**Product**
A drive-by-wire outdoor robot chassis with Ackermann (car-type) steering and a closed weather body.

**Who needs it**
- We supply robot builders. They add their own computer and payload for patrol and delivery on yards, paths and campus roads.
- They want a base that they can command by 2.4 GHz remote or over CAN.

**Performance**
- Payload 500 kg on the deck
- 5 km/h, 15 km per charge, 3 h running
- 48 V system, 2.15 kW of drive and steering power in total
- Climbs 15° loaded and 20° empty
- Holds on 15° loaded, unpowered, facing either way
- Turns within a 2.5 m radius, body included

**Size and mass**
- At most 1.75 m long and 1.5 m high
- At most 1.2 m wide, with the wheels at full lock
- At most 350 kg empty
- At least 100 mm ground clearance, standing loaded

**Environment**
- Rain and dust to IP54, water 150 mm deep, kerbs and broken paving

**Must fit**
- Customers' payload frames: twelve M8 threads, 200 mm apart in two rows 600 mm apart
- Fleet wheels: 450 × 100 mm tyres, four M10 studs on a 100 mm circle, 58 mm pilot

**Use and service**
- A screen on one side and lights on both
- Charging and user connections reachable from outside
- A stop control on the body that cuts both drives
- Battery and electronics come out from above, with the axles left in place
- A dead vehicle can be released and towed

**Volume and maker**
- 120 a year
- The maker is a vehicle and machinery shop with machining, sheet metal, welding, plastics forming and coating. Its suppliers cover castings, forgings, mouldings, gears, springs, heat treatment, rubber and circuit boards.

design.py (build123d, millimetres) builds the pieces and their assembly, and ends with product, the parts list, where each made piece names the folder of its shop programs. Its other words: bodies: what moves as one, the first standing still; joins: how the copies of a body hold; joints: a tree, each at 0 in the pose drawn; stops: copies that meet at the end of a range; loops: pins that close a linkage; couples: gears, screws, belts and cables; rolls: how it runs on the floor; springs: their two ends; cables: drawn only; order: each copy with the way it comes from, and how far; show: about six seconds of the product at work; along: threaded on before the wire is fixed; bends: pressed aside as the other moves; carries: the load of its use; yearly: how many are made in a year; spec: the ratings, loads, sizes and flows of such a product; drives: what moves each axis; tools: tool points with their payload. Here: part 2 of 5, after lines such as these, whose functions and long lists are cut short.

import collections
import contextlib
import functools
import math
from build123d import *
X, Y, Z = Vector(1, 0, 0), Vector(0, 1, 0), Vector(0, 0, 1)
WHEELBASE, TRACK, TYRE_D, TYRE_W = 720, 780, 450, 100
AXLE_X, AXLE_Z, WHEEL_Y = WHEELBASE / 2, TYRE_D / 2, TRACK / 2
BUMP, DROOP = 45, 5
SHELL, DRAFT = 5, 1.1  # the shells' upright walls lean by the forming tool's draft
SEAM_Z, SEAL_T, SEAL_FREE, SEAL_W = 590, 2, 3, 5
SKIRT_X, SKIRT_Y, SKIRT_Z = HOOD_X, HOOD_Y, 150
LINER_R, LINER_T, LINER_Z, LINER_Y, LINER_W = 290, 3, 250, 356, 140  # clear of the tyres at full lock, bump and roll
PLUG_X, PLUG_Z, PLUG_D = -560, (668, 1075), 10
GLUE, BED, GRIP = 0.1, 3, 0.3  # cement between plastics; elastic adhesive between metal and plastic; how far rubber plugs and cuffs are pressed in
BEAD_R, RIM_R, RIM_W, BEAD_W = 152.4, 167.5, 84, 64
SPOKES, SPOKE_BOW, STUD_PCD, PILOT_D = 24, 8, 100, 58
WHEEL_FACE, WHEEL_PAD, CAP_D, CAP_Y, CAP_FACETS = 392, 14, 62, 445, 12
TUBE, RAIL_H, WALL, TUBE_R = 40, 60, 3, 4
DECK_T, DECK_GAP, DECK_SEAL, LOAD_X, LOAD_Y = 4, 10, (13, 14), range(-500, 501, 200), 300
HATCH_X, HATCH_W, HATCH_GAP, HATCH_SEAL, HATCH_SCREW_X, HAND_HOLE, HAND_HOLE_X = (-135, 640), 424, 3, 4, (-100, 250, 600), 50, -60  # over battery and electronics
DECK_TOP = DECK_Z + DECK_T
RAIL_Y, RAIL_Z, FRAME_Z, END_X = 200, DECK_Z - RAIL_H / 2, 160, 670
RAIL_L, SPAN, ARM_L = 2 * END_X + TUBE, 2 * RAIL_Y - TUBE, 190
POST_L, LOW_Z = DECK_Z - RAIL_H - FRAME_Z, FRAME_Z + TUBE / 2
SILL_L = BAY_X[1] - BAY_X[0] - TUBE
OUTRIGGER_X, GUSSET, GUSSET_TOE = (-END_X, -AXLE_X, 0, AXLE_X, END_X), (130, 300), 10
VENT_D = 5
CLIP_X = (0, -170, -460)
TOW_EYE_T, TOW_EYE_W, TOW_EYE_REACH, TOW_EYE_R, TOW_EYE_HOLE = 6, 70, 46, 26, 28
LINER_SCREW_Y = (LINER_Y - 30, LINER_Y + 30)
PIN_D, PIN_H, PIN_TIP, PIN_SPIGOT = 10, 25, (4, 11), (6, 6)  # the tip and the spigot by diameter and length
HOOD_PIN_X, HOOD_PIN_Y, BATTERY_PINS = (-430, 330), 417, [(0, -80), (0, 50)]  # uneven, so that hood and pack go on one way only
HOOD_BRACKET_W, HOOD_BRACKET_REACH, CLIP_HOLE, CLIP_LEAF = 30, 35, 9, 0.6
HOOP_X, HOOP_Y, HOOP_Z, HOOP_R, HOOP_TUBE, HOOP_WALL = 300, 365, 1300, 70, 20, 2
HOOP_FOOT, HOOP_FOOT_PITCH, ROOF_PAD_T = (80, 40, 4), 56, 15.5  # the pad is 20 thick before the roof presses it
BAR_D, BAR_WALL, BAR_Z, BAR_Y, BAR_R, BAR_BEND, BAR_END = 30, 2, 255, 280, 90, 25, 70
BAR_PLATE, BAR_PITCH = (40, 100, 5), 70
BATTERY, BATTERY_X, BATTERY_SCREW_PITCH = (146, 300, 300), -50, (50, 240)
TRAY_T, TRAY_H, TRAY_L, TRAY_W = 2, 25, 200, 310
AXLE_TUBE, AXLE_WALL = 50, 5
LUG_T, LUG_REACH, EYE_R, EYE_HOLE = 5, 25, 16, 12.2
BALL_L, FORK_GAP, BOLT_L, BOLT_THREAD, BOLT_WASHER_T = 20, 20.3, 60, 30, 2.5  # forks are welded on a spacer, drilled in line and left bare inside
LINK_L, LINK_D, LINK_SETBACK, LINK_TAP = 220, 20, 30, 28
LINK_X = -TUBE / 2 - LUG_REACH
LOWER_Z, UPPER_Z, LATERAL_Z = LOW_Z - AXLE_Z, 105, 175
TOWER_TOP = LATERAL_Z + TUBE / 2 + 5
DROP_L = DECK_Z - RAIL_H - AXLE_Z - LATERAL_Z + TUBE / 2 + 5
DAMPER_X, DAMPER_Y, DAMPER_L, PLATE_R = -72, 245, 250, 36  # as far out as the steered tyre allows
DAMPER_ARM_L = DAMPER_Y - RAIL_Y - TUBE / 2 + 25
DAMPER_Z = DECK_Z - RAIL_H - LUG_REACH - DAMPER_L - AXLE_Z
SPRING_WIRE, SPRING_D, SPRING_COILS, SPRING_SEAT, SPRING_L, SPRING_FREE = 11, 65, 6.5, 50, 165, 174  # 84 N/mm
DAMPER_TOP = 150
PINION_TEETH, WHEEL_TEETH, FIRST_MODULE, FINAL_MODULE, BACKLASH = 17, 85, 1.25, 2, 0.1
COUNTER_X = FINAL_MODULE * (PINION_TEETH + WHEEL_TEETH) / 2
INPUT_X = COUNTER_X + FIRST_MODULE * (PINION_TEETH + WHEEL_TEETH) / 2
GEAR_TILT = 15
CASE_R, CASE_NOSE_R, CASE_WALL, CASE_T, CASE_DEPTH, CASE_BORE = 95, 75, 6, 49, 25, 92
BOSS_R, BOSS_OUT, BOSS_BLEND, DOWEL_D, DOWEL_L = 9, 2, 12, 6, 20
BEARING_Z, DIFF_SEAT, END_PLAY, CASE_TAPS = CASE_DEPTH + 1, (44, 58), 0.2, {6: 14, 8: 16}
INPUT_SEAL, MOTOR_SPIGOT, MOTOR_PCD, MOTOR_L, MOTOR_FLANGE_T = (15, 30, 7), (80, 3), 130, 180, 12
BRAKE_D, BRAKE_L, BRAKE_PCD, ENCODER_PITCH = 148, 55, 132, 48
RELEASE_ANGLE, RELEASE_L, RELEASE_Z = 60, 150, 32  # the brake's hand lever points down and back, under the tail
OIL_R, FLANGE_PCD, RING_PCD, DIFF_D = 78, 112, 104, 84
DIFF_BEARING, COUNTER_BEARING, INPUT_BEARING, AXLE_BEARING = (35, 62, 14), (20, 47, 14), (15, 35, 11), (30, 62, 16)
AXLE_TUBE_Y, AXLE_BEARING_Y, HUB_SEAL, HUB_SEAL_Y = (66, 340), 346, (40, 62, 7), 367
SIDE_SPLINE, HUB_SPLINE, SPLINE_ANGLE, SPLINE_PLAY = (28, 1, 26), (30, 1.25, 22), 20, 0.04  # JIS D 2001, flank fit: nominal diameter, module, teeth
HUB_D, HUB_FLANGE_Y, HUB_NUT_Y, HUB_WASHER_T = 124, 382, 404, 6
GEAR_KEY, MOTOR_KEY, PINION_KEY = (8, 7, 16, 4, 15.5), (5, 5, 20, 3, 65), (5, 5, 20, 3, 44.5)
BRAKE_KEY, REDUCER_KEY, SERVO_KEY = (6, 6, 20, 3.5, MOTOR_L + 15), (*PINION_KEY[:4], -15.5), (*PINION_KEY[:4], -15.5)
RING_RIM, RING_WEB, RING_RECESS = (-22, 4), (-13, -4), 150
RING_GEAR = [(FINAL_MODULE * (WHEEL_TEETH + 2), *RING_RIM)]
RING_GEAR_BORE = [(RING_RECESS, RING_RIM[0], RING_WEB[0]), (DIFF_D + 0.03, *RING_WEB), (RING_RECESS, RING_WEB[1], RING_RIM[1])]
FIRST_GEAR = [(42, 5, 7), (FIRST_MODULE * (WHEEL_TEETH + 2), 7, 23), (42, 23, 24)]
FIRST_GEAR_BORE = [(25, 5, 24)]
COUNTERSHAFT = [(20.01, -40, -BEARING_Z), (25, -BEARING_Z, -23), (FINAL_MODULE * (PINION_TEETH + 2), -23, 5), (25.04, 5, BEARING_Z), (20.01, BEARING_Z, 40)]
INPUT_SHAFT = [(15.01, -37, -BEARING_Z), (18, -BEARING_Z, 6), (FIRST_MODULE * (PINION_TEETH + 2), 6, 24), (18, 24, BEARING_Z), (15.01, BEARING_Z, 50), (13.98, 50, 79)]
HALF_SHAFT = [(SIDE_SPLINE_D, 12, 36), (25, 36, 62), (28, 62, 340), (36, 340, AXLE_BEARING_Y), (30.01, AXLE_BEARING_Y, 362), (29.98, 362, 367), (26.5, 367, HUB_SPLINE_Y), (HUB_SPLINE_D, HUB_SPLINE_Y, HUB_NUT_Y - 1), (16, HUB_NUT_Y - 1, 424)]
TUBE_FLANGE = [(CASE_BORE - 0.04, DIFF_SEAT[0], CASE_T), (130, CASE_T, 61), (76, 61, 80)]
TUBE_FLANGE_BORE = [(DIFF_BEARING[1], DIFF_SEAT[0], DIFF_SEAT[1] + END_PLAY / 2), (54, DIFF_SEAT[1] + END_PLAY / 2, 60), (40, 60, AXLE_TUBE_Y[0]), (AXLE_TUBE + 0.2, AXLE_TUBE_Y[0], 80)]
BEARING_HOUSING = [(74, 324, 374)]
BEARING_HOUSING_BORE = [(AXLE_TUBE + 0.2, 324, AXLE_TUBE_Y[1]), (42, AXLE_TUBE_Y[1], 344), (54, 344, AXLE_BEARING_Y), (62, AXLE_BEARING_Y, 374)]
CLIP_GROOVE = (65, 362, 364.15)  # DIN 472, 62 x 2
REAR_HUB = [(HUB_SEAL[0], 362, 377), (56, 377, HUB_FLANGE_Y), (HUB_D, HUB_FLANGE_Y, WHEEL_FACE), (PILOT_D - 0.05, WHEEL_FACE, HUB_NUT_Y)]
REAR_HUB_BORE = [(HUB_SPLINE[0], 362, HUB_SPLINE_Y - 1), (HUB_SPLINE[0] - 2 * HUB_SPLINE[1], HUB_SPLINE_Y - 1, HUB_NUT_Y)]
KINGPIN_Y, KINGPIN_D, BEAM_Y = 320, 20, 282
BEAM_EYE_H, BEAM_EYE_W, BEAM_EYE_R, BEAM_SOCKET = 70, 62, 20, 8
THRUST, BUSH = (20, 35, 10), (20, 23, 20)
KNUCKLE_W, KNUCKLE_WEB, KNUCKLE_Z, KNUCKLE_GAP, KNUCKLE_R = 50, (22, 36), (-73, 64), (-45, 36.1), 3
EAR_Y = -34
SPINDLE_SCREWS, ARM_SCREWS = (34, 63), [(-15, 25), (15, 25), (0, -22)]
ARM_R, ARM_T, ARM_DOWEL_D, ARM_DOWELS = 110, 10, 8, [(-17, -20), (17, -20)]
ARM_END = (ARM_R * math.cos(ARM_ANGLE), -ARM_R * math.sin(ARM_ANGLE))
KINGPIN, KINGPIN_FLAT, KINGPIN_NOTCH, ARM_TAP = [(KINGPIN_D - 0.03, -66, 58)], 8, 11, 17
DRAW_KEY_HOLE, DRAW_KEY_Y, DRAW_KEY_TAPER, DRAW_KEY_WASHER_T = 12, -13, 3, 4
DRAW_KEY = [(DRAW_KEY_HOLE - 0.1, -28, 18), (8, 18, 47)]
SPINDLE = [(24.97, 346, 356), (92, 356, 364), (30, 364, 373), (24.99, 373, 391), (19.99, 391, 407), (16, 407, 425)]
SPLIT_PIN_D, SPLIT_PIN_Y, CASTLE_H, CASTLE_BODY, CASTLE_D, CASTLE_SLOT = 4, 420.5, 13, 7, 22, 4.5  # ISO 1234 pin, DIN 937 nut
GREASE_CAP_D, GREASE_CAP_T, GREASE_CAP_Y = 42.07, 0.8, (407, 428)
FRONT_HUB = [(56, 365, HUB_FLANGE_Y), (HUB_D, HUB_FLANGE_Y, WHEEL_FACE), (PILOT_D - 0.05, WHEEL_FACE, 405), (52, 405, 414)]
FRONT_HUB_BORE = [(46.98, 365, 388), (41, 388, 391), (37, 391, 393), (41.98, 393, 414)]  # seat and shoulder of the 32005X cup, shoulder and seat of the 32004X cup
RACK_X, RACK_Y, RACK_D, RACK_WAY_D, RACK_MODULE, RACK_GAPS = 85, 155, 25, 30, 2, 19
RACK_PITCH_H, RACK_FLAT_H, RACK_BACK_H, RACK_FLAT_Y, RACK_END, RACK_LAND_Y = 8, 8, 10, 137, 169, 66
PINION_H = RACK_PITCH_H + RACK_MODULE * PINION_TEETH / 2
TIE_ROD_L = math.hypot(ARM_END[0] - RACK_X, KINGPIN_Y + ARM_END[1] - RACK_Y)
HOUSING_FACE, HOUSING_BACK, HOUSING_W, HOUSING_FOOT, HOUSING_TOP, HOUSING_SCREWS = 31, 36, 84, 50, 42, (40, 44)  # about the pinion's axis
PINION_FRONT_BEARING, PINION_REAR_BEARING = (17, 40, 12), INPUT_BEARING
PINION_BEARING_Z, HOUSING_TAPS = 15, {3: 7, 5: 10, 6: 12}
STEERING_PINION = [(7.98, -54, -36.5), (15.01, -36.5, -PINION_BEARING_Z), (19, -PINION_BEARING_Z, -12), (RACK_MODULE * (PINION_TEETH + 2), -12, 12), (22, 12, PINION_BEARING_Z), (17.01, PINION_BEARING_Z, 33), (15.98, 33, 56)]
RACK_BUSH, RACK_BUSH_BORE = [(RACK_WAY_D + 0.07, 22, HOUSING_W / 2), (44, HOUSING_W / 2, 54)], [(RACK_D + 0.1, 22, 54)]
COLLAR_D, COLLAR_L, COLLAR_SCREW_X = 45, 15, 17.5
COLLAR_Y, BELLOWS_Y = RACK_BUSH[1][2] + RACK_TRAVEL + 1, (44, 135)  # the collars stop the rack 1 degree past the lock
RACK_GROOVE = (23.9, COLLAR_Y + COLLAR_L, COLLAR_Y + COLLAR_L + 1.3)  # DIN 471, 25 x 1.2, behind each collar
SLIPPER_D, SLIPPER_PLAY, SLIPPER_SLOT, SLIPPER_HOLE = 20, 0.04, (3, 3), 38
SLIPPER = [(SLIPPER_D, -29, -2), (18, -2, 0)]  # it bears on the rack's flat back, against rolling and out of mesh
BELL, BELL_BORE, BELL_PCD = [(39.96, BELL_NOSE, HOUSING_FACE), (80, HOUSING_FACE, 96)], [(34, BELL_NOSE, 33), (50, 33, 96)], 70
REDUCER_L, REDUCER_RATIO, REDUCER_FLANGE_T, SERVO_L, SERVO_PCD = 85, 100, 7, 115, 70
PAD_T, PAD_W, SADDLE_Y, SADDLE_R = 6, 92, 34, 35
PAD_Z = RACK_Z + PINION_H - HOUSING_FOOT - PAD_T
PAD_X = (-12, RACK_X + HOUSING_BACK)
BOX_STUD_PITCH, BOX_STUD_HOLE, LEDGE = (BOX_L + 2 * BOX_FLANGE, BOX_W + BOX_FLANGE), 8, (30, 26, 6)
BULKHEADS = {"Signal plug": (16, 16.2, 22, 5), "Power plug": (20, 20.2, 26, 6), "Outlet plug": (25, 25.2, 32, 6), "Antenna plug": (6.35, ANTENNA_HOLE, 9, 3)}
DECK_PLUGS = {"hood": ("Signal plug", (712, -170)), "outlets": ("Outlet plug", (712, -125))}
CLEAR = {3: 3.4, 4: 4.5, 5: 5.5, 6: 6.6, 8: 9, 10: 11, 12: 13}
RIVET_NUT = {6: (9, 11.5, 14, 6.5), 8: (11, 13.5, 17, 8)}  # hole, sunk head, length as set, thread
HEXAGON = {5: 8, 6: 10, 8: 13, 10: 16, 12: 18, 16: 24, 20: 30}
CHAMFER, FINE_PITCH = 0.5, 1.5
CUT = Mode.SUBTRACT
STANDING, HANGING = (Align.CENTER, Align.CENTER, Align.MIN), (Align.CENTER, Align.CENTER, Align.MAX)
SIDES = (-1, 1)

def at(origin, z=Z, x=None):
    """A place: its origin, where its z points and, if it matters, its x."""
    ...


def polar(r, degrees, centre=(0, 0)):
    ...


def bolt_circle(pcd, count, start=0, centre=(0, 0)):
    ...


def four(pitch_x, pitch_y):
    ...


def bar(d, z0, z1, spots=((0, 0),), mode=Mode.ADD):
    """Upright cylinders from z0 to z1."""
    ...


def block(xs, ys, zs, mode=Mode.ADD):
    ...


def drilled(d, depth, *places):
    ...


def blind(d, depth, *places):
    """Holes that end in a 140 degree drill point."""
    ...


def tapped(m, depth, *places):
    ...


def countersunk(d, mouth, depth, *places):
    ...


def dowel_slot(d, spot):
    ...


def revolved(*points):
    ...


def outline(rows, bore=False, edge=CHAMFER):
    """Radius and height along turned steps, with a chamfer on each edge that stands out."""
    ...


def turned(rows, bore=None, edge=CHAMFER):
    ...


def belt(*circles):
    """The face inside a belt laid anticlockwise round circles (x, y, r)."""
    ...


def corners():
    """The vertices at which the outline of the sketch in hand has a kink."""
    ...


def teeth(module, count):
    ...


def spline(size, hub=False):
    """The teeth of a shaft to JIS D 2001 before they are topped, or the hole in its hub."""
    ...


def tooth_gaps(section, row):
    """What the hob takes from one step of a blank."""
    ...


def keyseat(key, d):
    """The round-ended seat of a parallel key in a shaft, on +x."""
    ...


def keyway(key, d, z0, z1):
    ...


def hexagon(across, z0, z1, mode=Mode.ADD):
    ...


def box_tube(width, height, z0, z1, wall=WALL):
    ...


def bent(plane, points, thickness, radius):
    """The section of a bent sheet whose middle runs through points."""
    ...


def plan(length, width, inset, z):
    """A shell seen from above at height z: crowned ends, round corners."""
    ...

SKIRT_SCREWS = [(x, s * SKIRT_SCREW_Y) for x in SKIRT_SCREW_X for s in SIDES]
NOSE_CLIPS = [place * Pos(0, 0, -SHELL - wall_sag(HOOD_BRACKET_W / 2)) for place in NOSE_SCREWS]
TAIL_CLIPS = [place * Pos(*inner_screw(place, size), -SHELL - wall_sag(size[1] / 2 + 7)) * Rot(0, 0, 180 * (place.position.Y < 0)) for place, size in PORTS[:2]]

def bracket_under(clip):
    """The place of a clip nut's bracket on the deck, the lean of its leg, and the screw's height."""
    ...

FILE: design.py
def make_tyre():
    r, half, bead = TYRE_D / 2, TYRE_W / 2, BEAD_W / 2
    with BuildPart() as tyre:
        with BuildSketch(Plane.XZ):
            with BuildLine():
                for s in SIDES:
                    Polyline((BEAD_R, s * (bead - 8)), (BEAD_R, s * bead), (RIM_R - 3, s * bead), (RIM_R + 0.5, s * (bead + 4)), (RIM_R + 0.5, s * (bead + 10)))
                    ThreePointArc((RIM_R + 0.5, s * (bead + 10)), (r - 34, s * half), (r - 7, s * (half - 16)))
                    Line((BEAD_R, s * (bead - 8)), (RIM_R + 4, s * (bead - 2)))
                    ThreePointArc((RIM_R + 4, s * (bead - 2)), (r - 34, s * (half - 7)), (r - 16, s * (half - 20)))
                ThreePointArc((r - 7, 16 - half), (r, 0), (r - 7, half - 16))
                ThreePointArc((r - 16, 20 - half), (r - 11, 0), (r - 16, half - 20))
            make_face()
            with Locations(*[(r, z) for z in (-24, -8, 8, 24)]):
                Rectangle(12, 3.5, mode=CUT)
        revolve(axis=Axis.Z)
    return tyre.part


def make_wheel_cap():
    r, top, collar = CAP_D / 2, CAP_Y - WHEEL_Y, 32
    with BuildPart() as cap:
        with BuildSketch(Plane.XY.offset(collar)):
            RegularPolygon(r - 2, CAP_FACETS, major_radius=False)
        extrude(amount=top - collar, taper=10)
        chamfer(faces().sort_by(Axis.Z)[-1].edges(), 1.5)
        revolve(revolved((0, 19), (PILOT_D / 2 - 0.6, 19), (PILOT_D / 2 + 0.4, 21), (PILOT_D / 2 + 0.4, 22), (PILOT_D / 2 - 0.1, 22.5), (PILOT_D / 2 - 0.1, 28), (r + 1, 28), (r + 1, collar - 1), (r, collar), (0, collar)), Axis.Z)
        revolve(revolved((0, 19), (r - 4, 19), (r - 4, collar), (r - 8, top - 2), (0, top - 2)), Axis.Z, mode=CUT)
    return cap.part


# ======== Frame; tubes lie along z, and their small holes take M6 rivet nuts or are vents for welding
ARM_ROOT = RAIL_Y + TUBE / 2
LINER_NUTS = [at((TUBE / 2, 0, y - ARM_ROOT), X) for y in LINER_SCREW_Y]


def rail(side):
    top = [at((0, RAIL_H / 2, x), Y) for x in HATCH_SCREW_X]
    inside = [at((-side * TUBE / 2, 0, x), X * -side) for x in CLIP_X if side < 0]
    return RAIL_H, (-RAIL_L / 2, RAIL_L / 2), top + inside, []


def stay_arm(hand):
    return TUBE, (0, ARM_L), [*LINER_NUTS, at((0, hand * TUBE / 2, LINER_Y - ARM_ROOT), Y * hand)], []


TUBES = {  # height, ends, rivet nuts, vents
    "Left rail": rail(-1),
    "Right rail": rail(1),
    "Post": (TUBE, (0, POST_L), [at((TUBE / 2, 0, BAR_Z - FRAME_Z + s * BAR_PITCH / 2), X) for s in SIDES], []),
    "Bay post": (TUBE, (0, POST_L), [], []),
    "Cross tube": (TUBE, (0, SPAN), [], [at((0, TUBE / 2, TUBE), Y)]),
    "Sill": (TUBE, (0, SILL_L), [], [at((0, -TUBE / 2, SILL_L / 2), -Y)]),
    "Drop post": (TUBE, (0, DROP_L), [], []),
    "Damper arm": (RAIL_H, (0, DAMPER_ARM_L), [], []),
    "Outrigger": (TUBE, (0, ARM_L), [at((0, TUBE / 2, ARM_L / 2), Y)], []),
    "Liner arm": (TUBE, (0, ARM_L), LINER_NUTS, []),
    "Stay arm A": stay_arm(1),
    "Stay arm B": stay_arm(-1),
}


def frame_tube(name):
    height, ends, nuts, vents = TUBES[name]
    with BuildPart() as tube:
        box_tube(TUBE, height, *ends)
        if nuts:
            countersunk(*RIVET_NUT[6][:2], WALL, *nuts)
        if vents:
            drilled(VENT_D, WALL, *vents)
    return tube.part


def make_left_rail():
    return frame_tube("Left rail")


def make_right_rail():
    return frame_tube("Right rail")


def make_post():
    return frame_tube("Post")


def make_bay_post():
    return frame_tube("Bay post")


def make_cross_tube():
    return frame_tube("Cross tube")


def make_sill():
    return frame_tube("Sill")


def make_drop_post():
    return frame_tube("Drop post")


def make_damper_arm():
    return frame_tube("Damper arm")


def make_outrigger():
    return frame_tube("Outrigger")


def make_liner_arm():
    return frame_tube("Liner arm")


def make_stay_arm_a():
    return frame_tube("Stay arm A")


def make_stay_arm_b():
    return frame_tube("Stay arm B")


def make_gusset():
    """It leads a kerb's blow from a front post into the rail."""
    (length, drop), toe = GUSSET, GUSSET_TOE
    with BuildPart() as gusset:
        with BuildSketch():
            Polygon((0, -toe), (0, -drop), (toe, -drop), (length, -toe), (length, 0), (toe, 0), align=None)
        extrude(amount=LUG_T)
    return gusset.part


def make_tow_eye():
    """It is welded under an end's low cross tube, which runs along y."""
    r = 6
    with BuildPart() as eye:
        extrude(belt((TOW_EYE_REACH, 0, TOW_EYE_R), *[(r + 8 - TUBE / 2, s * (TOW_EYE_W / 2 - r), r) for s in (1, -1)]), TOW_EYE_T, dir=Z)
        bar(TOW_EYE_HOLE, 0, TOW_EYE_T, [(TOW_EYE_REACH, 0)], CUT)
    return eye.part


LEDGE_STUD = (0, BOX_STUD_PITCH[1] / 2 - SPAN / 2)


def make_ledge():
    """It is welded to a rail at y = 0, and carries a corner of the electronics box."""
    with BuildPart() as ledge:
        block((-LEDGE[0] / 2, LEDGE[0] / 2), (-LEDGE[1], 0), (0, LEDGE[2]))
        bar(6, 0, LEDGE[2], [LEDGE_STUD], CUT)
    return ledge.part


PIN_ROWS = [(PIN_SPIGOT[0], -PIN_SPIGOT[1], 0), (PIN_D, 0, PIN_H)]


def make_locating_pin():
    with BuildPart() as pin:
        revolve(revolved((0, -PIN_SPIGOT[1]), *outline(PIN_ROWS)[:-2], (PIN_D / 2, PIN_H - PIN_TIP[1]), (PIN_TIP[0] / 2, PIN_H), (0, PIN_H)), Axis.Z)
    return pin.part


def tube_plug(height):
    """Its ribs lie flat in the tube and are drawn as one face"""
    with BuildPart() as plug:
        with BuildSketch():
            RectangleRounded(TUBE, height, TUBE_R)
        extrude(amount=2.5)
        with BuildSketch():
            RectangleRounded(TUBE - 2 * WALL, height - 2 * WALL, TUBE_R - WALL)
            Rectangle(TUBE - 2 * WALL - 5, height - 2 * WALL - 5, mode=CUT)
        extrude(amount=-12)
    return plug.part


def make_lug():
    with BuildPart() as lug:
        with BuildSketch():
            Circle(EYE_R)
            Rectangle(LUG_REACH, 2 * EYE_R, align=(Align.MAX, Align.CENTER))
            Circle(EYE_HOLE / 2, mode=CUT)
        extrude(amount=LUG_T)
    return lug.part


DECK_SCREWS = [(x, s * (ARM_ROOT + ARM_L / 2)) for x in OUTRIGGER_X for s in SIDES]
HATCH_SCREWS = [(x, s * RAIL_Y) for x in HATCH_SCREW_X for s in SIDES]
HOOP_SCREWS = [(x + s * HOOP_FOOT_PITCH / 2, y) for x, y in four(2 * HOOP_X, 2 * HOOP_Y) for s in SIDES]
HOOD_BRACKET_SCREWS = [tuple((bracket_under(clip)[0] * Pos(0, -HOOD_BRACKET_REACH)).position)[:2] for clip in NOSE_CLIPS + TAIL_CLIPS]
HOOD_PINS, PIN_HOLE = [(x, s * HOOD_PIN_Y) for x in HOOD_PIN_X for s in SIDES], PIN_SPIGOT[0] + 0.1
DECK_NUTS = {6: SKIRT_SCREWS + HOOP_SCREWS + HOOD_BRACKET_SCREWS, 8: [(x, s * LOAD_Y) for x in LOAD_X for s in SIDES]}  # M8 for the payload


def hatch_outline(grow=0):
    with BuildSketch(mode=Mode.PRIVATE) as shape:
        with Locations((sum(HATCH_X) / 2, 0)):
            RectangleRounded(HATCH_X[1] - HATCH_X[0] + 2 * grow, HATCH_W + 2 * grow, 10 + grow)
    return shape.sketch


def make_deck():
    with BuildPart() as deck:
        with BuildSketch():
            add(Pos(0, 0, -SEAM_Z) * plan(SKIRT_X, SKIRT_Y, SHELL + DECK_GAP, SEAM_Z))
            add(hatch_outline(HATCH_GAP), mode=CUT)
        extrude(amount=DECK_T)
        for kind, spot in DECK_PLUGS.values():
            bar(BULKHEADS[kind][1], 0, DECK_T, [spot], CUT)
        bar(PIN_HOLE, 0, DECK_T, HOOD_PINS, CUT)
        bar(CLEAR[6], 0, DECK_T, DECK_SCREWS, CUT)
        for m, spots in DECK_NUTS.items():
            countersunk(*RIVET_NUT[m][:2], DECK_T, *[(*spot, DECK_T) for spot in spots])
    return deck.part


def make_hatch():
    with BuildPart() as hatch:
        extrude(hatch_outline(), DECK_T)
        bar(HAND_HOLE, 0, DECK_T, [(HAND_HOLE_X, 0)], CUT)
        bar(CLEAR[6], 0, DECK_T, HATCH_SCREWS, CUT)
    return hatch.part


def make_hatch_seal():
    with BuildPart() as seal:
        extrude(hatch_outline(HATCH_SEAL), DECK_T)
        extrude(hatch_outline(), DECK_T, mode=CUT)
    return seal.part


HOOP_H = HOOP_Z - DECK_TOP - HOOP_FOOT[2]
HOOP_VENT = at((HOOP_TUBE / 2, -HOOP_Y, 60), X)


def make_hoop():
    with BuildPart() as hoop:
        with BuildLine(Plane.YZ):
            FilletPolyline((-HOOP_Y, 0), (-HOOP_Y, HOOP_H), (HOOP_Y, HOOP_H), (HOOP_Y, 0), radius=HOOP_R)
        with BuildSketch():
            with Locations((0, -HOOP_Y)):
                RectangleRounded(HOOP_TUBE, HOOP_TUBE, HOOP_WALL + 1)
                RectangleRounded(HOOP_TUBE - 2 * HOOP_WALL, HOOP_TUBE - 2 * HOOP_WALL, 1, mode=CUT)
        sweep()
        drilled(VENT_D, HOOP_WALL, HOOP_VENT)
    return hoop.part


def screwed_plate(size, spots):
    with BuildPart() as plate:
        with BuildSketch():
            RectangleRounded(*size[:2], 5)
        extrude(amount=size[2])
        bar(CLEAR[6], 0, size[2], spots, CUT)
    return plate.part


def make_hoop_foot():
    return screwed_plate(HOOP_FOOT, [(s * HOOP_FOOT_PITCH / 2, 0) for s in SIDES])


def make_bar_plate():
    return screwed_plate(BAR_PLATE, [(0, s * BAR_PITCH / 2) for s in SIDES])


def make_roof_pad():
    with BuildPart() as pad:
        Box(HOOP_TUBE - 6, 100, ROOF_PAD_T, align=STANDING)
    return pad.part


BAR_KNEE = BAR_R * math.tan(math.radians(BAR_BEND / 2))
BAR_TIP = polar(BAR_KNEE + BAR_END, -90 - BAR_BEND, (0, -BAR_Y - BAR_KNEE))


def make_impact_bar():
    with BuildPart() as impact_bar:
        with BuildLine() as middle:
            FilletPolyline(BAR_TIP, (0, -BAR_Y - BAR_KNEE), (0, BAR_Y + BAR_KNEE), (BAR_TIP[0], -BAR_TIP[1]), radius=BAR_R)
        with BuildSketch(Plane(middle.wire() @ 0, z_dir=middle.wire() % 0)):
            Circle(BAR_D / 2)
            Circle(BAR_D / 2 - BAR_WALL, mode=CUT)
        sweep()
    return impact_bar.part


TRAY_LINE = [(s * (TRAY_W - TRAY_T) / 2, z) for s, z in ((-1, TRAY_H), (-1, TRAY_T / 2), (1, TRAY_T / 2), (1, TRAY_H))]
BATTERY_SCREWS = four(*BATTERY_SCREW_PITCH)


def make_battery_tray():
    with BuildPart() as tray:
        extrude(bent(Plane.YZ, TRAY_LINE, TRAY_T, TRAY_T), TRAY_L / 2, both=True)
        bar(CLEAR[6], 0, TRAY_T, BATTERY_SCREWS, CUT)
        bar(PIN_HOLE, 0, TRAY_T, BATTERY_PINS, CUT)
    return tray.part


# ======== Suspension
AXLE_HOLE = AXLE_TUBE + 0.2
TOWER_FOOT = 14


LINK_EYE, DAMPER_EYE = (LINK_X, LOWER_Z), (DAMPER_X, DAMPER_Z)


def axle_plate(eye):
    with BuildPart() as plate:
        extrude(belt((0, 0, PLATE_R), (*eye, EYE_R)), LUG_T, dir=Z)
        bar(AXLE_HOLE, 0, LUG_T, mode=CUT)
        bar(EYE_HOLE, 0, LUG_T, [eye], CUT)
    return plate.part


def make_axle_plate():
    return axle_plate(LINK_EYE)


def make_damper_plate():
    return axle_plate(DAMPER_EYE)


def make_tower():
    with BuildPart() as tower:
        box_tube(TUBE, TUBE, TOWER_FOOT, TOWER_TOP)
        drilled(AXLE_TUBE, TUBE, at((0, TUBE / 2, 0), Y))
    return tower.part


def link_rows(length):
    return [(LINK_D, LINK_SETBACK, length - LINK_SETBACK)]


def link(length):
    """A bar for two M12 rod ends whose balls lie at z = 0 and at length."""
    with BuildPart() as rod:
        revolve(turned(link_rows(length)), Axis.Z)
        tapped(12, LINK_TAP, at((0, 0, LINK_SETBACK), -Z), at((0, 0, length - LINK_SETBACK)))
    return rod.part


def make_link():
    return link(LINK_L)


def make_tie_rod():
    return link(TIE_ROD_L)


BALL_D, BALL_W, EYE_W, ROD_END_THREAD = 22.23, 16, 12, (21, 54)


def make_rod_end():
    """Its bore runs along z and its stud along x."""
    with BuildPart() as eye:
        Cylinder(EYE_R, EYE_W)
        chamfer(edges().filter_by(GeomType.CIRCLE), 1.5)
        with Locations(at((13, 0, 0), X)):
            Cylinder(6, ROD_END_THREAD[1] - 13, align=STANDING)
        Sphere(BALL_D / 2 + 0.03, mode=CUT)
    return eye.part


def make_ball():
    """The two spacer cones, which let the eye lean 13 degrees between its lugs, are drawn in one with the ball"""
    with BuildPart() as ball:
        Sphere(BALL_D / 2)
        revolve(revolved((0, -BALL_L / 2), (10, -BALL_L / 2), (7.5, -BALL_W / 2), (7.5, BALL_W / 2), (10, BALL_L / 2), (0, BALL_L / 2)), Axis.Z)
        Cylinder(6, BALL_D + 1, mode=CUT)
    return ball.part


PISTON_Z, RETAINER_T = (122, 130), 5


def make_damper_body():
    with BuildPart() as body:
        with Locations(at((0, 0, 0), Y)):
            Cylinder(EYE_R, EYE_W)
        block((-9, 9), (-EYE_W / 2, EYE_W / 2), (12, 27))
        revolve(turned([(40, 26, SPRING_SEAT - 6), (76, SPRING_SEAT - 6, SPRING_SEAT), (53, SPRING_SEAT, SPRING_SEAT + 8), (40, SPRING_SEAT + 8, DAMPER_TOP)]), Axis.Z)
        bar(32, PISTON_Z[0] - BUMP - 10, PISTON_Z[1] + DROOP, mode=CUT)
        bar(12.1, PISTON_Z[1], DAMPER_TOP, mode=CUT)
        Sphere(BALL_D / 2 + 0.03, mode=CUT)
    return body.part


def make_damper_rod():
    seat = SPRING_SEAT + SPRING_L
    with BuildPart() as rod:
        revolve(turned([(31.9, *PISTON_Z), (12, PISTON_Z[1], DAMPER_TOP + BUMP), (36, DAMPER_TOP + BUMP, seat - 8), (53, seat - 8, seat), (20, seat, seat + RETAINER_T), (30, seat + RETAINER_T, seat + RETAINER_T + 4)]), Axis.Z)  # with its bump stop
        block((-EYE_W / 2, EYE_W / 2), (-9, 9), (seat + RETAINER_T, DAMPER_L - 12))
        with Locations(at((0, 0, DAMPER_L), X)):
            Cylinder(EYE_R, EYE_W)
            Sphere(BALL_D / 2 + 0.03, mode=CUT)
    return rod.part


def make_spring_retainer():
    with BuildPart() as retainer:
        bar(76, 0, RETAINER_T)
        bar(20.2, 0, RETAINER_T, mode=CUT)
        block((0, 40), (-10.1, 10.1), (0, RETAINER_T), CUT)
    return retainer.part


def make_coil_spring():
    return ring(SPRING_D - SPRING_WIRE, SPRING_D + SPRING_WIRE, SPRING_L)


# ======== Rear axle; z runs along the axle, x from it to the motor
NOSE = (INPUT_X, 0)
FLANK = math.degrees(math.acos((CASE_R - CASE_NOSE_R) / INPUT_X))
CASE_DOWELS = [polar(CASE_R + BOSS_OUT, 180), polar(CASE_NOSE_R + BOSS_OUT, 0, NOSE)]
DOWEL_HOLES, DOWEL_DEPTH = {1: CASE_DOWELS, -1: CASE_DOWELS[1:]}, DOWEL_L / 2 + 1  # in case and cover; the cover has a slot at the axle's end
CASE_SCREWS = [
    *[polar(CASE_R + BOSS_OUT, s * 140) for s in SIDES],
    *[polar(CASE_R + BOSS_OUT - share * (CASE_R - CASE_NOSE_R), s * FLANK, (share * INPUT_X, 0)) for s in SIDES for share in (0.2, 0.6, 1)],
    *[polar(CASE_NOSE_R + BOSS_OUT, s * 40, NOSE) for s in SIDES],
]
CASE_SEATS = [((COUNTER_X, 0), COUNTER_BEARING), (NOSE, INPUT_BEARING)]
SEAT_LEDGE, SEAT_RELIEF = 7, 1.5
MOTOR_SCREWS = bolt_circle(MOTOR_PCD, 4, 45)
DRAIN, BREATHER = polar(OIL_R, -90 - GEAR_TILT), polar(OIL_R, 90 - GEAR_TILT)


def case_outline():
    with BuildSketch(mode=Mode.PRIVATE) as shape:
        add(belt((0, 0, CASE_R), (*NOSE, CASE_NOSE_R)))
        with Locations(*CASE_SCREWS, *CASE_DOWELS):
            Circle(BOSS_R)
        fillet(corners(), BOSS_BLEND)
    return shape.sketch


def case_pocket(inset=0):
    return belt((0, 0, CASE_R - CASE_WALL - inset), (*NOSE, CASE_NOSE_R - CASE_WALL - inset))


def lead_in(d, place):
    """The chamfer at a seat's mouth."""
    with Locations(place):
        Cone(d / 2, d / 2 + CHAMFER, CHAMFER, align=HANGING, mode=CUT)


def seat_floor(side, width):
    """The cover's seats are deeper by the shafts' end play."""
    return BEARING_Z + width + (END_PLAY if side < 0 else 0)


def case_half(side):
    """What both halves share; the joint face is z = 0."""
    extrude(case_outline(), CASE_T, dir=Z)
    chamfer(faces().filter_by(Plane.XY).edges(), CHAMFER)
    extrude(case_pocket(), CASE_DEPTH, dir=Z, mode=CUT)
    bar(CASE_BORE, 0, CASE_T, mode=CUT)
    lead_in(CASE_BORE, at((0, 0, CASE_T)))
    for spot, (_, d, width) in CASE_SEATS:
        bar(d, 0, seat_floor(side, width), [spot], CUT)
        bar(d - SEAT_LEDGE, 0, seat_floor(side, width) + SEAT_RELIEF, [spot], CUT)
        lead_in(d, at((*spot, CASE_DEPTH), -Z))
    blind(DOWEL_D, DOWEL_DEPTH, *[at(spot, -Z) for spot in DOWEL_HOLES[side]])
    tapped(8, CASE_TAPS[8], *[at((*spot, CASE_T)) for spot in bolt_circle(FLANGE_PCD, 6, side * GEAR_TILT)])

def make_gear_case():
    with BuildPart() as case:
        case_half(1)
        floor = CASE_T - MOTOR_SPIGOT[1]
        bar(MOTOR_SPIGOT[0], floor, CASE_T, [NOSE], CUT)
        bar(INPUT_SEAL[1], floor - INPUT_SEAL[2], floor, [NOSE], CUT)
        bar(INPUT_BEARING[1] - SEAT_LEDGE, 0, floor, [NOSE], CUT)
        lead_in(INPUT_SEAL[1], at((*NOSE, floor)))
        tapped(8, CASE_TAPS[8], *[at((INPUT_X + x, y, CASE_T)) for x, y in MOTOR_SCREWS])
        tapped(6, CASE_TAPS[6], *[at(spot, -Z) for spot in CASE_SCREWS])
    return case.part


def make_gear_cover():
    with BuildPart() as cover:
        case_half(-1)
        extrude(dowel_slot(DOWEL_D, CASE_DOWELS[0]), DOWEL_DEPTH, dir=Z, mode=CUT)
        bar(CLEAR[6], 0, CASE_T, CASE_SCREWS, CUT)
        bar(12, 0, CASE_T, [DRAIN, BREATHER], CUT)  # M12 x 1.5, for plugs to DIN 908
    return cover.part


RING_SCREWS = bolt_circle(RING_PCD, 8)


def make_ring_gear():
    with BuildPart() as gear:
        revolve(turned(RING_GEAR, RING_GEAR_BORE), Axis.Z)
        add(tooth_gaps(teeth(FINAL_MODULE, WHEEL_TEETH), RING_GEAR[0]), mode=CUT)
        bar(CLEAR[8], *RING_WEB, RING_SCREWS, CUT)
    return gear.part


def make_first_gear():
    with BuildPart() as gear:
        revolve(turned(FIRST_GEAR, FIRST_GEAR_BORE), Axis.Z)
        add(tooth_gaps(teeth(FIRST_MODULE, WHEEL_TEETH), FIRST_GEAR[1]), mode=CUT)
        keyway(GEAR_KEY, *FIRST_GEAR_BORE[0])
    return gear.part


def make_countershaft():
    with BuildPart() as shaft:
        revolve(turned(COUNTERSHAFT), Axis.Z)
        add(tooth_gaps(teeth(FINAL_MODULE, PINION_TEETH), COUNTERSHAFT[2]), mode=CUT)
        keyseat(GEAR_KEY, 25)
    return shaft.part


def make_input_shaft():
    with BuildPart() as shaft:
        revolve(turned(INPUT_SHAFT), Axis.Z)
        add(tooth_gaps(teeth(FIRST_MODULE, PINION_TEETH), INPUT_SHAFT[2]), mode=CUT)
        keyseat(MOTOR_KEY, 14)
    return shaft.part


def make_half_shaft():
    with BuildPart() as shaft:
        revolve(turned(HALF_SHAFT), Axis.Z)
        add(tooth_gaps(spline(SIDE_SPLINE), HALF_SHAFT[0]), mode=CUT)
        add(tooth_gaps(spline(HUB_SPLINE), HALF_SHAFT[-2]), mode=CUT)
    return shaft.part


FLANGE_SCREWS = bolt_circle(FLANGE_PCD, 6)


def make_tube_flange():
    with BuildPart() as flange:
        revolve(turned(TUBE_FLANGE, TUBE_FLANGE_BORE), Axis.Z)
        bar(CLEAR[8], *TUBE_FLANGE[1][1:], FLANGE_SCREWS, CUT)
    return flange.part


def make_axle_tube():
    with BuildPart() as tube:
        bar(AXLE_TUBE, *AXLE_TUBE_Y)
        bar(AXLE_TUBE - 2 * AXLE_WALL, *AXLE_TUBE_Y, mode=CUT)
    return tube.part


def make_bearing_housing():
    with BuildPart() as housing:
        revolve(turned(BEARING_HOUSING, BEARING_HOUSING_BORE), Axis.Z)
        bar(*CLIP_GROOVE, mode=CUT)
    return housing.part


STUDS = bolt_circle(STUD_PCD, 4)


def make_rear_hub():
    with BuildPart() as hub:
        revolve(turned(REAR_HUB, REAR_HUB_BORE), Axis.Z)
        extrude(spline(HUB_SPLINE, hub=True), HUB_NUT_Y, dir=Z, mode=CUT)
        bar(10, HUB_FLANGE_Y, WHEEL_FACE, STUDS, CUT)
    return hub.part


DIFF_FLANGE, SIDE_GEAR = (124, -24, RING_WEB[0]), (44, 10, 37)


def make_differential():
    journal, seat = DIFF_BEARING[0], DIFF_SEAT
    with BuildPart() as case:
        revolve(turned([(journal, -seat[1], -seat[0]), (42, -seat[0], -40), (DIFF_D, -40, DIFF_FLANGE[1]), DIFF_FLANGE, (DIFF_D, DIFF_FLANGE[2], 40), (42, 40, seat[0]), (journal, *seat)]), Axis.Z)
        bar(SIDE_SPLINE[0] + 0.5, -seat[1], seat[1], mode=CUT)
        for s in SIDES:
            bar(SIDE_GEAR[0] + 0.1, *sorted((s * (SIDE_GEAR[1] - 0.05), s * (SIDE_GEAR[2] + 0.05))), mode=CUT)
        bar(8, *DIFF_FLANGE[1:], RING_SCREWS, CUT)
    return case.part


def make_side_gear():
    with BuildPart() as gear:
        bar(*SIDE_GEAR)
        extrude(spline(SIDE_SPLINE, hub=True), SIDE_GEAR[2], dir=Z, mode=CUT)
    return gear.part


BRAKE_SCREWS, ENCODER_SCREWS = bolt_circle(BRAKE_PCD, 3, 90), bolt_circle(ENCODER_PITCH, 2, 90)
TERMINAL_BOX = ((-30, 30), (-96, -50), (16, 130))


def make_motor_stator():
    with BuildPart() as stator:
        with BuildSketch(Plane.XY.offset(MOTOR_FLANGE_T + 10)):
            with PolarLocations(64, 24, 7.5):
                Rectangle(20, 3)
        extrude(amount=MOTOR_L - 2 * MOTOR_FLANGE_T - 14)
        revolve(turned([(MOTOR_SPIGOT[0] - 0.04, -MOTOR_SPIGOT[1], 0), (150, 0, MOTOR_FLANGE_T), (112, MOTOR_FLANGE_T, MOTOR_L - MOTOR_FLANGE_T), (BRAKE_D, MOTOR_L - MOTOR_FLANGE_T, MOTOR_L)]), Axis.Z)
        block(*TERMINAL_BOX)
        bar(17, MOTOR_FLANGE_T, MOTOR_L, MOTOR_SCREWS, CUT)
        bar(CLEAR[8], 0, MOTOR_FLANGE_T, MOTOR_SCREWS, CUT)
        bar(6, MOTOR_L - MOTOR_FLANGE_T, MOTOR_L, BRAKE_SCREWS, CUT)
        bar(25.1, -MOTOR_SPIGOT[1], MOTOR_L, mode=CUT)
        bar(70, 39.9, 160.1, mode=CUT)
    return stator.part


def make_motor_rotor():
    with BuildPart() as rotor:
        revolve(turned([(25, 1, 40), (69, 40, 160), (25, 160, MOTOR_L), (19.98, MOTOR_L, MOTOR_L + BRAKE_L - 2), (7.98, MOTOR_L + BRAKE_L - 2, MOTOR_L + BRAKE_L + 17)]), Axis.Z)
        bar(14, 0, 32, mode=CUT)
        keyway(MOTOR_KEY, 14, 0, 32)
        keyseat(BRAKE_KEY, 20)
    return rotor.part


def make_brake_magnet():
    """The release lever's yoke is drawn in one with it"""
    lever = Rot(0, 0, RELEASE_ANGLE) * Pos(0, 0, RELEASE_Z)
    with BuildPart() as magnet:
        with Locations(lever * Rot(0, 0, -100)):
            Cylinder(BRAKE_D / 2 + 4, 14, arc_size=200, align=(Align.NONE, Align.NONE, Align.CENTER))
        with Locations(lever):
            Cylinder(BRAKE_D / 2 - 1, 14, mode=CUT)
        with Locations(lever * at((BRAKE_D / 2, 0, 0), X)):
            Cylinder(5, RELEASE_L - BRAKE_D / 2, align=STANDING)
        with Locations(lever * at((RELEASE_L, 0, 0), X)):
            Cylinder(8, 30, align=HANGING)
        revolve(turned([(BRAKE_D - 2, 0, 20), (BRAKE_D, 20, BRAKE_L)], [(116, 0, 10), (38, 10, BRAKE_L)]), Axis.Z)
        bar(CLEAR[6], 0, BRAKE_L, BRAKE_SCREWS, CUT)
        bar(3, BRAKE_L - 9, BRAKE_L, ENCODER_SCREWS, CUT)
    return magnet.part


def make_brake_disc():
    with BuildPart() as disc:
        revolve(turned([(115, 0.1, 9.9), (37, 9.9, 28)], [(20, 0.1, 28)]), Axis.Z)
        keyway(BRAKE_KEY, 20, 0, 28)
    return disc.part


ENCODER_LEG, ENCODER_L = 10, 32
ENCODER_GRUB = at((9, 0, 4.5), X)


def make_encoder_case():
    with BuildPart() as case:
        revolve(turned([(38, ENCODER_LEG - 1.5, ENCODER_L)]), Axis.Z)
        for s in SIDES:
            block((-6, 6), (s * 15, s * (ENCODER_PITCH / 2 + 5)), (0, ENCODER_LEG))
        bar(12.1, 0, 20.1, mode=CUT)
        bar(16.1, 12.9, 17.1, mode=CUT)
        bar(CLEAR[3], 0, ENCODER_LEG, ENCODER_SCREWS, CUT)
    return case.part


def make_encoder_hub():
    with BuildPart() as hub:
        revolve(turned([(18, 1, 8), (12, 8, 13), (16, 13, 17), (12, 17, 20)], [(8, 1, 20)], 0), Axis.Z)
        drilled(3, 9, ENCODER_GRUB)
    return hub.part


# ======== Front axle; eye, knuckle and arm have the kingpin on z and y outward
BEAM_VENT = at((0, AXLE_TUBE / 2, 140), Y)
DRAW_KEY_PLACE = at((0, DRAW_KEY_Y, 0), X, Y)
BEAM_END, BEAM_SEAT = BEAM_Y + BEAM_SOCKET, at((0, BEAM_Y - KINGPIN_Y, 0), -Y)


def make_front_beam():
    with BuildPart() as beam:
        bar(AXLE_TUBE, -BEAM_END, BEAM_END)
        bar(AXLE_TUBE - 2 * AXLE_WALL, -BEAM_END, BEAM_END, mode=CUT)
        drilled(VENT_D, AXLE_WALL + 1, BEAM_VENT)
    return beam.part


def beam_eye_outline():
    back, shoulder, r = BEAM_Y - KINGPIN_Y, DRAW_KEY_Y + 8, 3
    side = BEAM_EYE_W / 2 - r
    return belt((0, 0, BEAM_EYE_R), (-side, shoulder, r), (-side, back + r, r), (side, back + r, r), (side, shoulder, r))


def make_beam_eye():
    with BuildPart() as eye:
        extrude(beam_eye_outline(), BEAM_EYE_H / 2, both=True)
        Cylinder(KINGPIN_D / 2, BEAM_EYE_H, mode=CUT)
        lead_in(KINGPIN_D, at((0, 0, BEAM_EYE_H / 2)))
        drilled(AXLE_HOLE, BEAM_SOCKET, BEAM_SEAT)
        drilled(DRAW_KEY_HOLE, BEAM_EYE_W, DRAW_KEY_PLACE * Pos(0, 0, BEAM_EYE_W / 2))
    return eye.part


SPINDLE_SEAT = at((0, KNUCKLE_WEB[1], 0), Y)
SPINDLE_HOLES = four(*SPINDLE_SCREWS)


def knuckle_side():
    """The C of the knuckle: across is y, up is z."""
    (low, high), (gap_low, gap_high), (inner, outer) = KNUCKLE_Z, KNUCKLE_GAP, KNUCKLE_WEB
    with BuildSketch(mode=Mode.PRIVATE) as shape:
        Polygon((EAR_Y, low), (outer, low), (outer, high), (EAR_Y, high), (EAR_Y, gap_high), (inner, gap_high), (inner, gap_low), (EAR_Y, gap_low), align=None)
        fillet([v for v in vertices() if v.X == inner], KNUCKLE_R)
    return shape.sketch


def make_knuckle():
    with BuildPart() as knuckle:
        extrude(Plane.YZ * knuckle_side(), KNUCKLE_W / 2, both=True)
        bar(BUSH[1], *KNUCKLE_Z, mode=CUT)
        lead_in(BUSH[1], at((0, 0, KNUCKLE_Z[1])))
        lead_in(BUSH[1], at((0, 0, KNUCKLE_Z[0]), -Z))
        tapped(8, ARM_TAP, *[at((*spot, KNUCKLE_Z[1])) for spot in ARM_SCREWS])
        blind(ARM_DOWEL_D, DOWEL_L / 2 + 1, *[at((*spot, KNUCKLE_Z[1])) for spot in ARM_DOWELS])
        drilled(25, KNUCKLE_WEB[1] - KNUCKLE_WEB[0], SPINDLE_SEAT)
        lead_in(25, SPINDLE_SEAT)
        drilled(8, KNUCKLE_WEB[1], *[SPINDLE_SEAT * Pos(spot) for spot in SPINDLE_HOLES])
    return knuckle.part


def make_kingpin():
    """The draw key lies in its notch."""
    with BuildPart() as pin:
        revolve(turned(KINGPIN), Axis.Z)
        with BuildSketch(Plane.XZ):
            with Locations((KINGPIN_FLAT, 0)):
                RectangleRounded(KINGPIN_D, KINGPIN_NOTCH, 1, align=(Align.MIN, Align.CENTER))
        extrude(amount=KINGPIN_D, both=True, mode=CUT)
    return pin.part


DRAW_KEY_FLAT = -DRAW_KEY_Y * math.cos(math.radians(DRAW_KEY_TAPER)) - KINGPIN_FLAT


def make_draw_key():
    """Its nut draws the tapered flat against the kingpin, which it wedges in the eye."""
    with BuildPart() as key:
        revolve(turned(DRAW_KEY), Axis.Z)
        with Locations(Rot(0, -DRAW_KEY_TAPER, 0) * Pos(DRAW_KEY_FLAT, 0, DRAW_KEY[0][2])):
            Box(DRAW_KEY_HOLE, DRAW_KEY_HOLE, 60, align=(Align.MIN, Align.CENTER, Align.MAX), mode=CUT)
    return key.part


SPLIT_PIN_HOLES = [at((*polar(SPINDLE[-1][0] / 2, turn), SPLIT_PIN_Y), (*polar(1, turn), 0)) for turn in (0, 90)]  # two, to set the bearings in steps of 30 degrees


def make_spindle():
    with BuildPart() as spindle:
        revolve(turned(SPINDLE), Axis.Z)
        bar(CLEAR[8], *SPINDLE[1][1:], SPINDLE_HOLES, CUT)
        drilled(SPLIT_PIN_D, SPINDLE[-1][0], *SPLIT_PIN_HOLES)
    return spindle.part


def make_castle_nut():
    with BuildPart() as castle:
        hexagon(HEXAGON[16], 0, CASTLE_BODY)
        bar(CASTLE_D, CASTLE_BODY, CASTLE_H)
        bar(16, 0, CASTLE_H, mode=CUT)
        with Locations(*[Rot(0, 0, turn) * Pos(0, 0, CASTLE_BODY) for turn in (0, 60, 120)]):
            Box(CASTLE_D + 1, CASTLE_SLOT, CASTLE_H, align=STANDING, mode=CUT)
    return castle.part


def make_split_pin():
    """It lies along x through the nut's crown, with its legs bent apart; they are drawn flat"""
    r, wire = CASTLE_D / 2, (SPLIT_PIN_D - 0.4) / 2
    with BuildPart() as pin:
        with Locations(at((-r - wire, 0, 0), X)):
            Cylinder(wire, CASTLE_D + wire + 1.5, align=STANDING)
        with Locations((r + 4.2, 0, 0)):
            Cylinder(3.5, 2 * wire)
            Cylinder(1.7, 2 * wire, mode=CUT)
        block((-r - wire - 0.1, -r - 0.1), (-9, 12), (-wire, wire))
    return pin.part


def make_grease_cap():
    (foot, top), r, t, bead = GREASE_CAP_Y, GREASE_CAP_D / 2, GREASE_CAP_T, FRONT_HUB[-1][2]
    with BuildPart() as cap:
        revolve(revolved((r - t, foot), (r - 0.4, foot), (r, foot + 1), (r, bead), (r + 2, bead), (r + 2, bead + 2 * t), (r, bead + 2 * t), (r, top - 3), (r - 3, top), (0, top), (0, top - t), (r - 3.3, top - t), (r - t, top - 3.3)), Axis.Z)
    return cap.part


def make_front_hub():
    with BuildPart() as hub:
        revolve(turned(FRONT_HUB, FRONT_HUB_BORE), Axis.Z)
        bar(10, HUB_FLANGE_Y, WHEEL_FACE, STUDS, CUT)
    return hub.part


def make_steering_arm():
    with BuildPart() as arm:
        with BuildSketch():
            with Locations((0, (KNUCKLE_WEB[1] + EAR_Y) / 2)):
                RectangleRounded(KNUCKLE_W + 6, KNUCKLE_WEB[1] - EAR_Y + 6, 8)
            add(belt((0, 0, 24), (*ARM_END, EYE_R)))
            fillet(corners(), 6)
        extrude(amount=ARM_T)
        bar(CLEAR[8], 0, ARM_T, ARM_SCREWS, CUT)
        bar(ARM_DOWEL_D, 0, ARM_T, ARM_DOWELS[:1], CUT)  # F7
        extrude(dowel_slot(ARM_DOWEL_D, ARM_DOWELS[1]), ARM_T, dir=Z, mode=CUT)  # its flanks take the steering torque
        bar(EYE_HOLE, 0, ARM_T, [ARM_END], CUT)
    return arm.part


def make_steering_pad():
    with BuildPart() as pad:
        with BuildSketch():
            with Locations((sum(PAD_X) / 2, 0)):
                RectangleRounded(PAD_X[1] - PAD_X[0], PAD_W, 5)
        extrude(amount=PAD_T)
        bar(CLEAR[6], 0, PAD_T, [(RACK_X + x, y) for x, y in four(*HOUSING_SCREWS)], CUT)
        bar(SLIPPER_HOLE, 0, PAD_T, [(RACK_X, 0)], CUT)
    return pad.part


def make_saddle():
    with BuildPart() as saddle:
        with BuildSketch():
            add(belt((0, PAD_Z - SADDLE_R, SADDLE_R), (PAD_X[1] - 14, PAD_Z - 6, 6)))
            Circle(AXLE_HOLE / 2, mode=CUT)
        extrude(amount=LUG_T)
    return saddle.part


# ======== Steering gear; z runs along the pinion, x from it to the rack
RACK_TIP = RACK_PITCH_H + RACK_MODULE
RACK_ROWS = [(RACK_D, -RACK_END, RACK_END)]


def make_rack():
    """It lies along z with its teeth toward x."""
    step, slope = math.pi * RACK_MODULE, math.tan(math.radians(20))
    with BuildPart() as rack:
        revolve(turned(RACK_ROWS), Axis.Z)
        for xs in ((RACK_TIP, RACK_D), (-RACK_D, -RACK_BACK_H)):
            block(xs, (-RACK_D, RACK_D), (-RACK_LAND_Y, RACK_LAND_Y), CUT)
        with BuildSketch(Plane.XZ):
            with GridLocations(0, step, 1, RACK_GAPS):
                Polygon(*[(RACK_PITCH_H + h, s * (step / 4 + BACKLASH / 2 + h * slope)) for s, h in ((-1, -1.25 * RACK_MODULE), (-1, RACK_MODULE), (1, RACK_MODULE), (1, -1.25 * RACK_MODULE))], align=None)
        extrude(amount=RACK_D, both=True, mode=CUT)
        for s in SIDES:
            revolve(revolved(*[(r, s * z) for r, zs in ((RACK_GROOVE[0] / 2, RACK_GROOVE[1:]), (RACK_D, RACK_GROOVE[:0:-1])) for z in zs]), Axis.Z, mode=CUT)
            for t in SIDES:
                block((t * RACK_FLAT_H, t * RACK_D), (-RACK_D, RACK_D), (s * RACK_FLAT_Y, s * RACK_END), CUT)
            drilled(EYE_HOLE, 2 * RACK_FLAT_H, at((RACK_FLAT_H, 0, s * RACK_Y), X))
    return rack.part


def make_steering_pinion():
    with BuildPart() as pinion:
        revolve(turned(STEERING_PINION), Axis.Z)
        add(tooth_gaps(teeth(RACK_MODULE, PINION_TEETH), STEERING_PINION[3]), mode=CUT)
        keyseat(PINION_KEY, 16)
    return pinion.part


BELL_SCREWS, SERVO_SCREWS = bolt_circle(BELL_PCD, 4), bolt_circle(SERVO_PCD, 4, 45)
HOUSING_FEET = [at((HOUSING_FOOT, y, z), X) for z, y in four(*HOUSING_SCREWS)]
RACK_WAYS = [at((PINION_H, s * HOUSING_W / 2, 0), Y * s) for s in SIDES]
REAR_SEAT_Z = (-PINION_BEARING_Z - PINION_REAR_BEARING[2], 1 - PINION_BEARING_Z)


SLIPPER_SEAT, SLIPPER_TAP = at((HOUSING_FOOT, 0, 0), X), HOUSING_FOOT - PINION_H - RACK_BACK_H


def make_steering_housing():
    back = at((0, 0, -HOUSING_BACK), -Z)
    with BuildPart() as housing:
        block((-HOUSING_TOP, HOUSING_FOOT), (-HOUSING_W / 2, HOUSING_W / 2), (-HOUSING_BACK, HOUSING_FACE))
        bar(PINION_FRONT_BEARING[1], REAR_SEAT_Z[1], HOUSING_FACE, mode=CUT)
        bar(PINION_REAR_BEARING[1], *REAR_SEAT_Z, mode=CUT)
        bar(PINION_REAR_BEARING[1] - SEAT_LEDGE, -HOUSING_BACK, HOUSING_FACE, mode=CUT)
        drilled(*INPUT_SEAL[1:], back)
        lead_in(INPUT_SEAL[1], back)
        lead_in(PINION_FRONT_BEARING[1], at((0, 0, HOUSING_FACE)))
        drilled(RACK_WAY_D, HOUSING_W, RACK_WAYS[0])
        for way in RACK_WAYS:
            lead_in(RACK_WAY_D, way)
        drilled(SLIPPER_D, SLIPPER_TAP, SLIPPER_SEAT)  # M20 x 1.5
        tapped(5, HOUSING_TAPS[5], *[at((*spot, HOUSING_FACE)) for spot in BELL_SCREWS])
        tapped(3, HOUSING_TAPS[3], *[at((*spot, -HOUSING_BACK), -Z) for spot in ENCODER_SCREWS])
        tapped(6, HOUSING_TAPS[6], *HOUSING_FEET)
    return housing.part


def make_rack_slipper():
    """It is threaded M20 x 1.5, and set by its slot."""
    width, depth = SLIPPER_SLOT
    with BuildPart() as slipper:
        revolve(turned(SLIPPER), Axis.Z)
        block((-SLIPPER_D, SLIPPER_D), (-width / 2, width / 2), (SLIPPER[0][1], SLIPPER[0][1] + depth), CUT)
    return slipper.part


def make_rack_bush():
    with BuildPart() as bush:
        revolve(turned(RACK_BUSH, RACK_BUSH_BORE), Axis.Z)
    return bush.part


COUPLING_Z, WINDOW_ANGLE = (34, 90), 135
COUPLING_GRUBS = [Rot(0, 0, WINDOW_ANGLE) * at((18, 0, z), X) for z in (COUPLING_Z[0] + 11, COUPLING_Z[1] - 11)]
BELL_WINDOW = COUPLING_GRUBS[0] * Pos(0, 0, BELL[1][0] / 2 - 18)  # for the coupling's set screw


def make_bell():
    with BuildPart() as bell:
        revolve(turned(BELL, BELL_BORE), Axis.Z)
        bar(CLEAR[5], *BELL[1][1:], BELL_SCREWS, CUT)
        drilled(PLUG_D, BELL[1][0] / 2, BELL_WINDOW)
    return bell.part


def make_coupling():
    with BuildPart() as coupling:
        revolve(turned([(45, COUPLING_Z[0], 56), (43, 56, 68), (45, 68, COUPLING_Z[1])], [(16, *COUPLING_Z)]), Axis.Z)
        keyway(PINION_KEY, 16, *COUPLING_Z)
        drilled(5, 23, *[grub * Pos(0, 0, 5) for grub in COUPLING_GRUBS])
    return coupling.part


def make_reducer_case():
    with BuildPart() as case:
        revolve(turned([(BELL_BORE[1][0] - 0.04, -3, 0), (BELL[1][0], 0, REDUCER_FLANGE_T), (60, REDUCER_FLANGE_T, REDUCER_L - 15)]), Axis.Z)
        with BuildSketch(Plane.XY.offset(REDUCER_L)):
            RectangleRounded(60, 60, 4)
        extrude(amount=-15)
        bar(25.1, -3, REDUCER_L, mode=CUT)
        bar(44.1, 19.9, 55.1, mode=CUT)
        bar(50, REDUCER_L - 3.5, REDUCER_L, mode=CUT)
        bar(CLEAR[5], 0, REDUCER_FLANGE_T, BELL_SCREWS, CUT)
        bar(4, REDUCER_L - 12, REDUCER_L, SERVO_SCREWS, CUT)
    return case.part


def make_reducer_carrier():
    with BuildPart() as carrier:
        revolve(turned([(15.98, -28, -3), (25, -3, 20), (44, 20, 44)]), Axis.Z)
        keyseat(REDUCER_KEY, 16)
    return carrier.part


def make_reducer_sun():
    with BuildPart() as sun:
        revolve(turned([(44, 44.1, 55), (25, 55, REDUCER_L - 4)]), Axis.Z)
        bar(14, 55, REDUCER_L, mode=CUT)
        keyway(SERVO_KEY, 14, 55, REDUCER_L)
    return sun.part


SERVO_PLUGS, SERVO_PLUG_X = (60, 95), -42


def make_servo_stator():
    with BuildPart() as stator:
        with BuildSketch():
            RectangleRounded(60, 60, 4)
        extrude(amount=SERVO_L)
        bar(49.96, -3, 0)
        for x, y in four(60, 60):
            block((x - 11, x + 11), (y - 11, y + 11), (REDUCER_FLANGE_T, SERVO_L), CUT)
        for z in SERVO_PLUGS:
            block((SERVO_PLUG_X, -29), (-9, 9), (z - 9, z + 9))
        bar(CLEAR[4], 0, REDUCER_FLANGE_T, SERVO_SCREWS, CUT)
        bar(15.1, -3, 15, mode=CUT)
        bar(30.1, 14.9, 80.1, mode=CUT)
    return stator.part


def make_servo_rotor():
    with BuildPart() as rotor:
        revolve(turned([(13.98, -28, -3), (15, -3, 15), (30, 15, 80)]), Axis.Z)
        keyseat(SERVO_KEY, 14)
    return rotor.part


COLLAR_SCREW = at((COLLAR_SCREW_X, 5, COLLAR_L / 2), Y)


def make_rack_collar():
    with BuildPart() as collar:
        revolve(turned([(COLLAR_D, 0, COLLAR_L)], [(RACK_D, 0, COLLAR_L)]), Axis.Z)
        block((0, COLLAR_D), (-1, 1), (0, COLLAR_L), CUT)
        drilled(10.5, 20, COLLAR_SCREW * Pos(0, 0, 20))
        drilled(CLEAR[6], 5, COLLAR_SCREW)
        drilled(6, 30, COLLAR_SCREW)
    return collar.part


def make_rack_circlip():
    inner = RACK_GROOVE[0] / 2
    with BuildPart() as clip:
        bar(2 * inner + 4.8, 0, 1.2, [(0, 0.6)])
        block((-6, 6), (-inner - 3.3, -inner / 2), (0, 1.2))
        bar(2 * inner, 0, 1.2, mode=CUT)
        block((-2.1, 2.1), (-RACK_D, 0), (0, 1.2), CUT)
        bar(2, 0, 1.2, [(s * 4.1, -inner - 1.6) for s in SIDES], CUT)
    return clip.part


def make_bellows():
    """The clamp band on each cuff is drawn in one with it"""
    (start, end), cuff, folds = BELLOWS_Y, RACK_BUSH[1][0] / 2 - GRIP, 6
    first, last = RACK_BUSH[1][2] + 1, end - 12
    wall = [(cuff, start), (cuff, first), *[(25.5 + 4 * (k % 2 == 0), first + 3 + (last - first - 6) * k / (2 * folds)) for k in range(2 * folds + 1)]]
    with BuildPart() as bellows:
        revolve(revolved(*wall, (RACK_D / 2 - GRIP, last), (RACK_D / 2 - GRIP, end), (RACK_D / 2 + 1.5, end), (RACK_D / 2 + 1.5, last + 1.5), (wall[-1][0] + 1.5, wall[-1][1] + 1), *[(r + 1.5, z) for r, z in wall[-2:1:-1]], (cuff + 1.5, first - 1), (cuff + 1.5, start)), Axis.Z)
        for r, z in ((cuff, start + 2), (RACK_D / 2 - GRIP, end - 7)):
            revolve(revolved((r + 1, z), (r + 2.5, z), (r + 2.5, z + 5), (r + 1, z + 5)), Axis.Z)
    return bellows.part
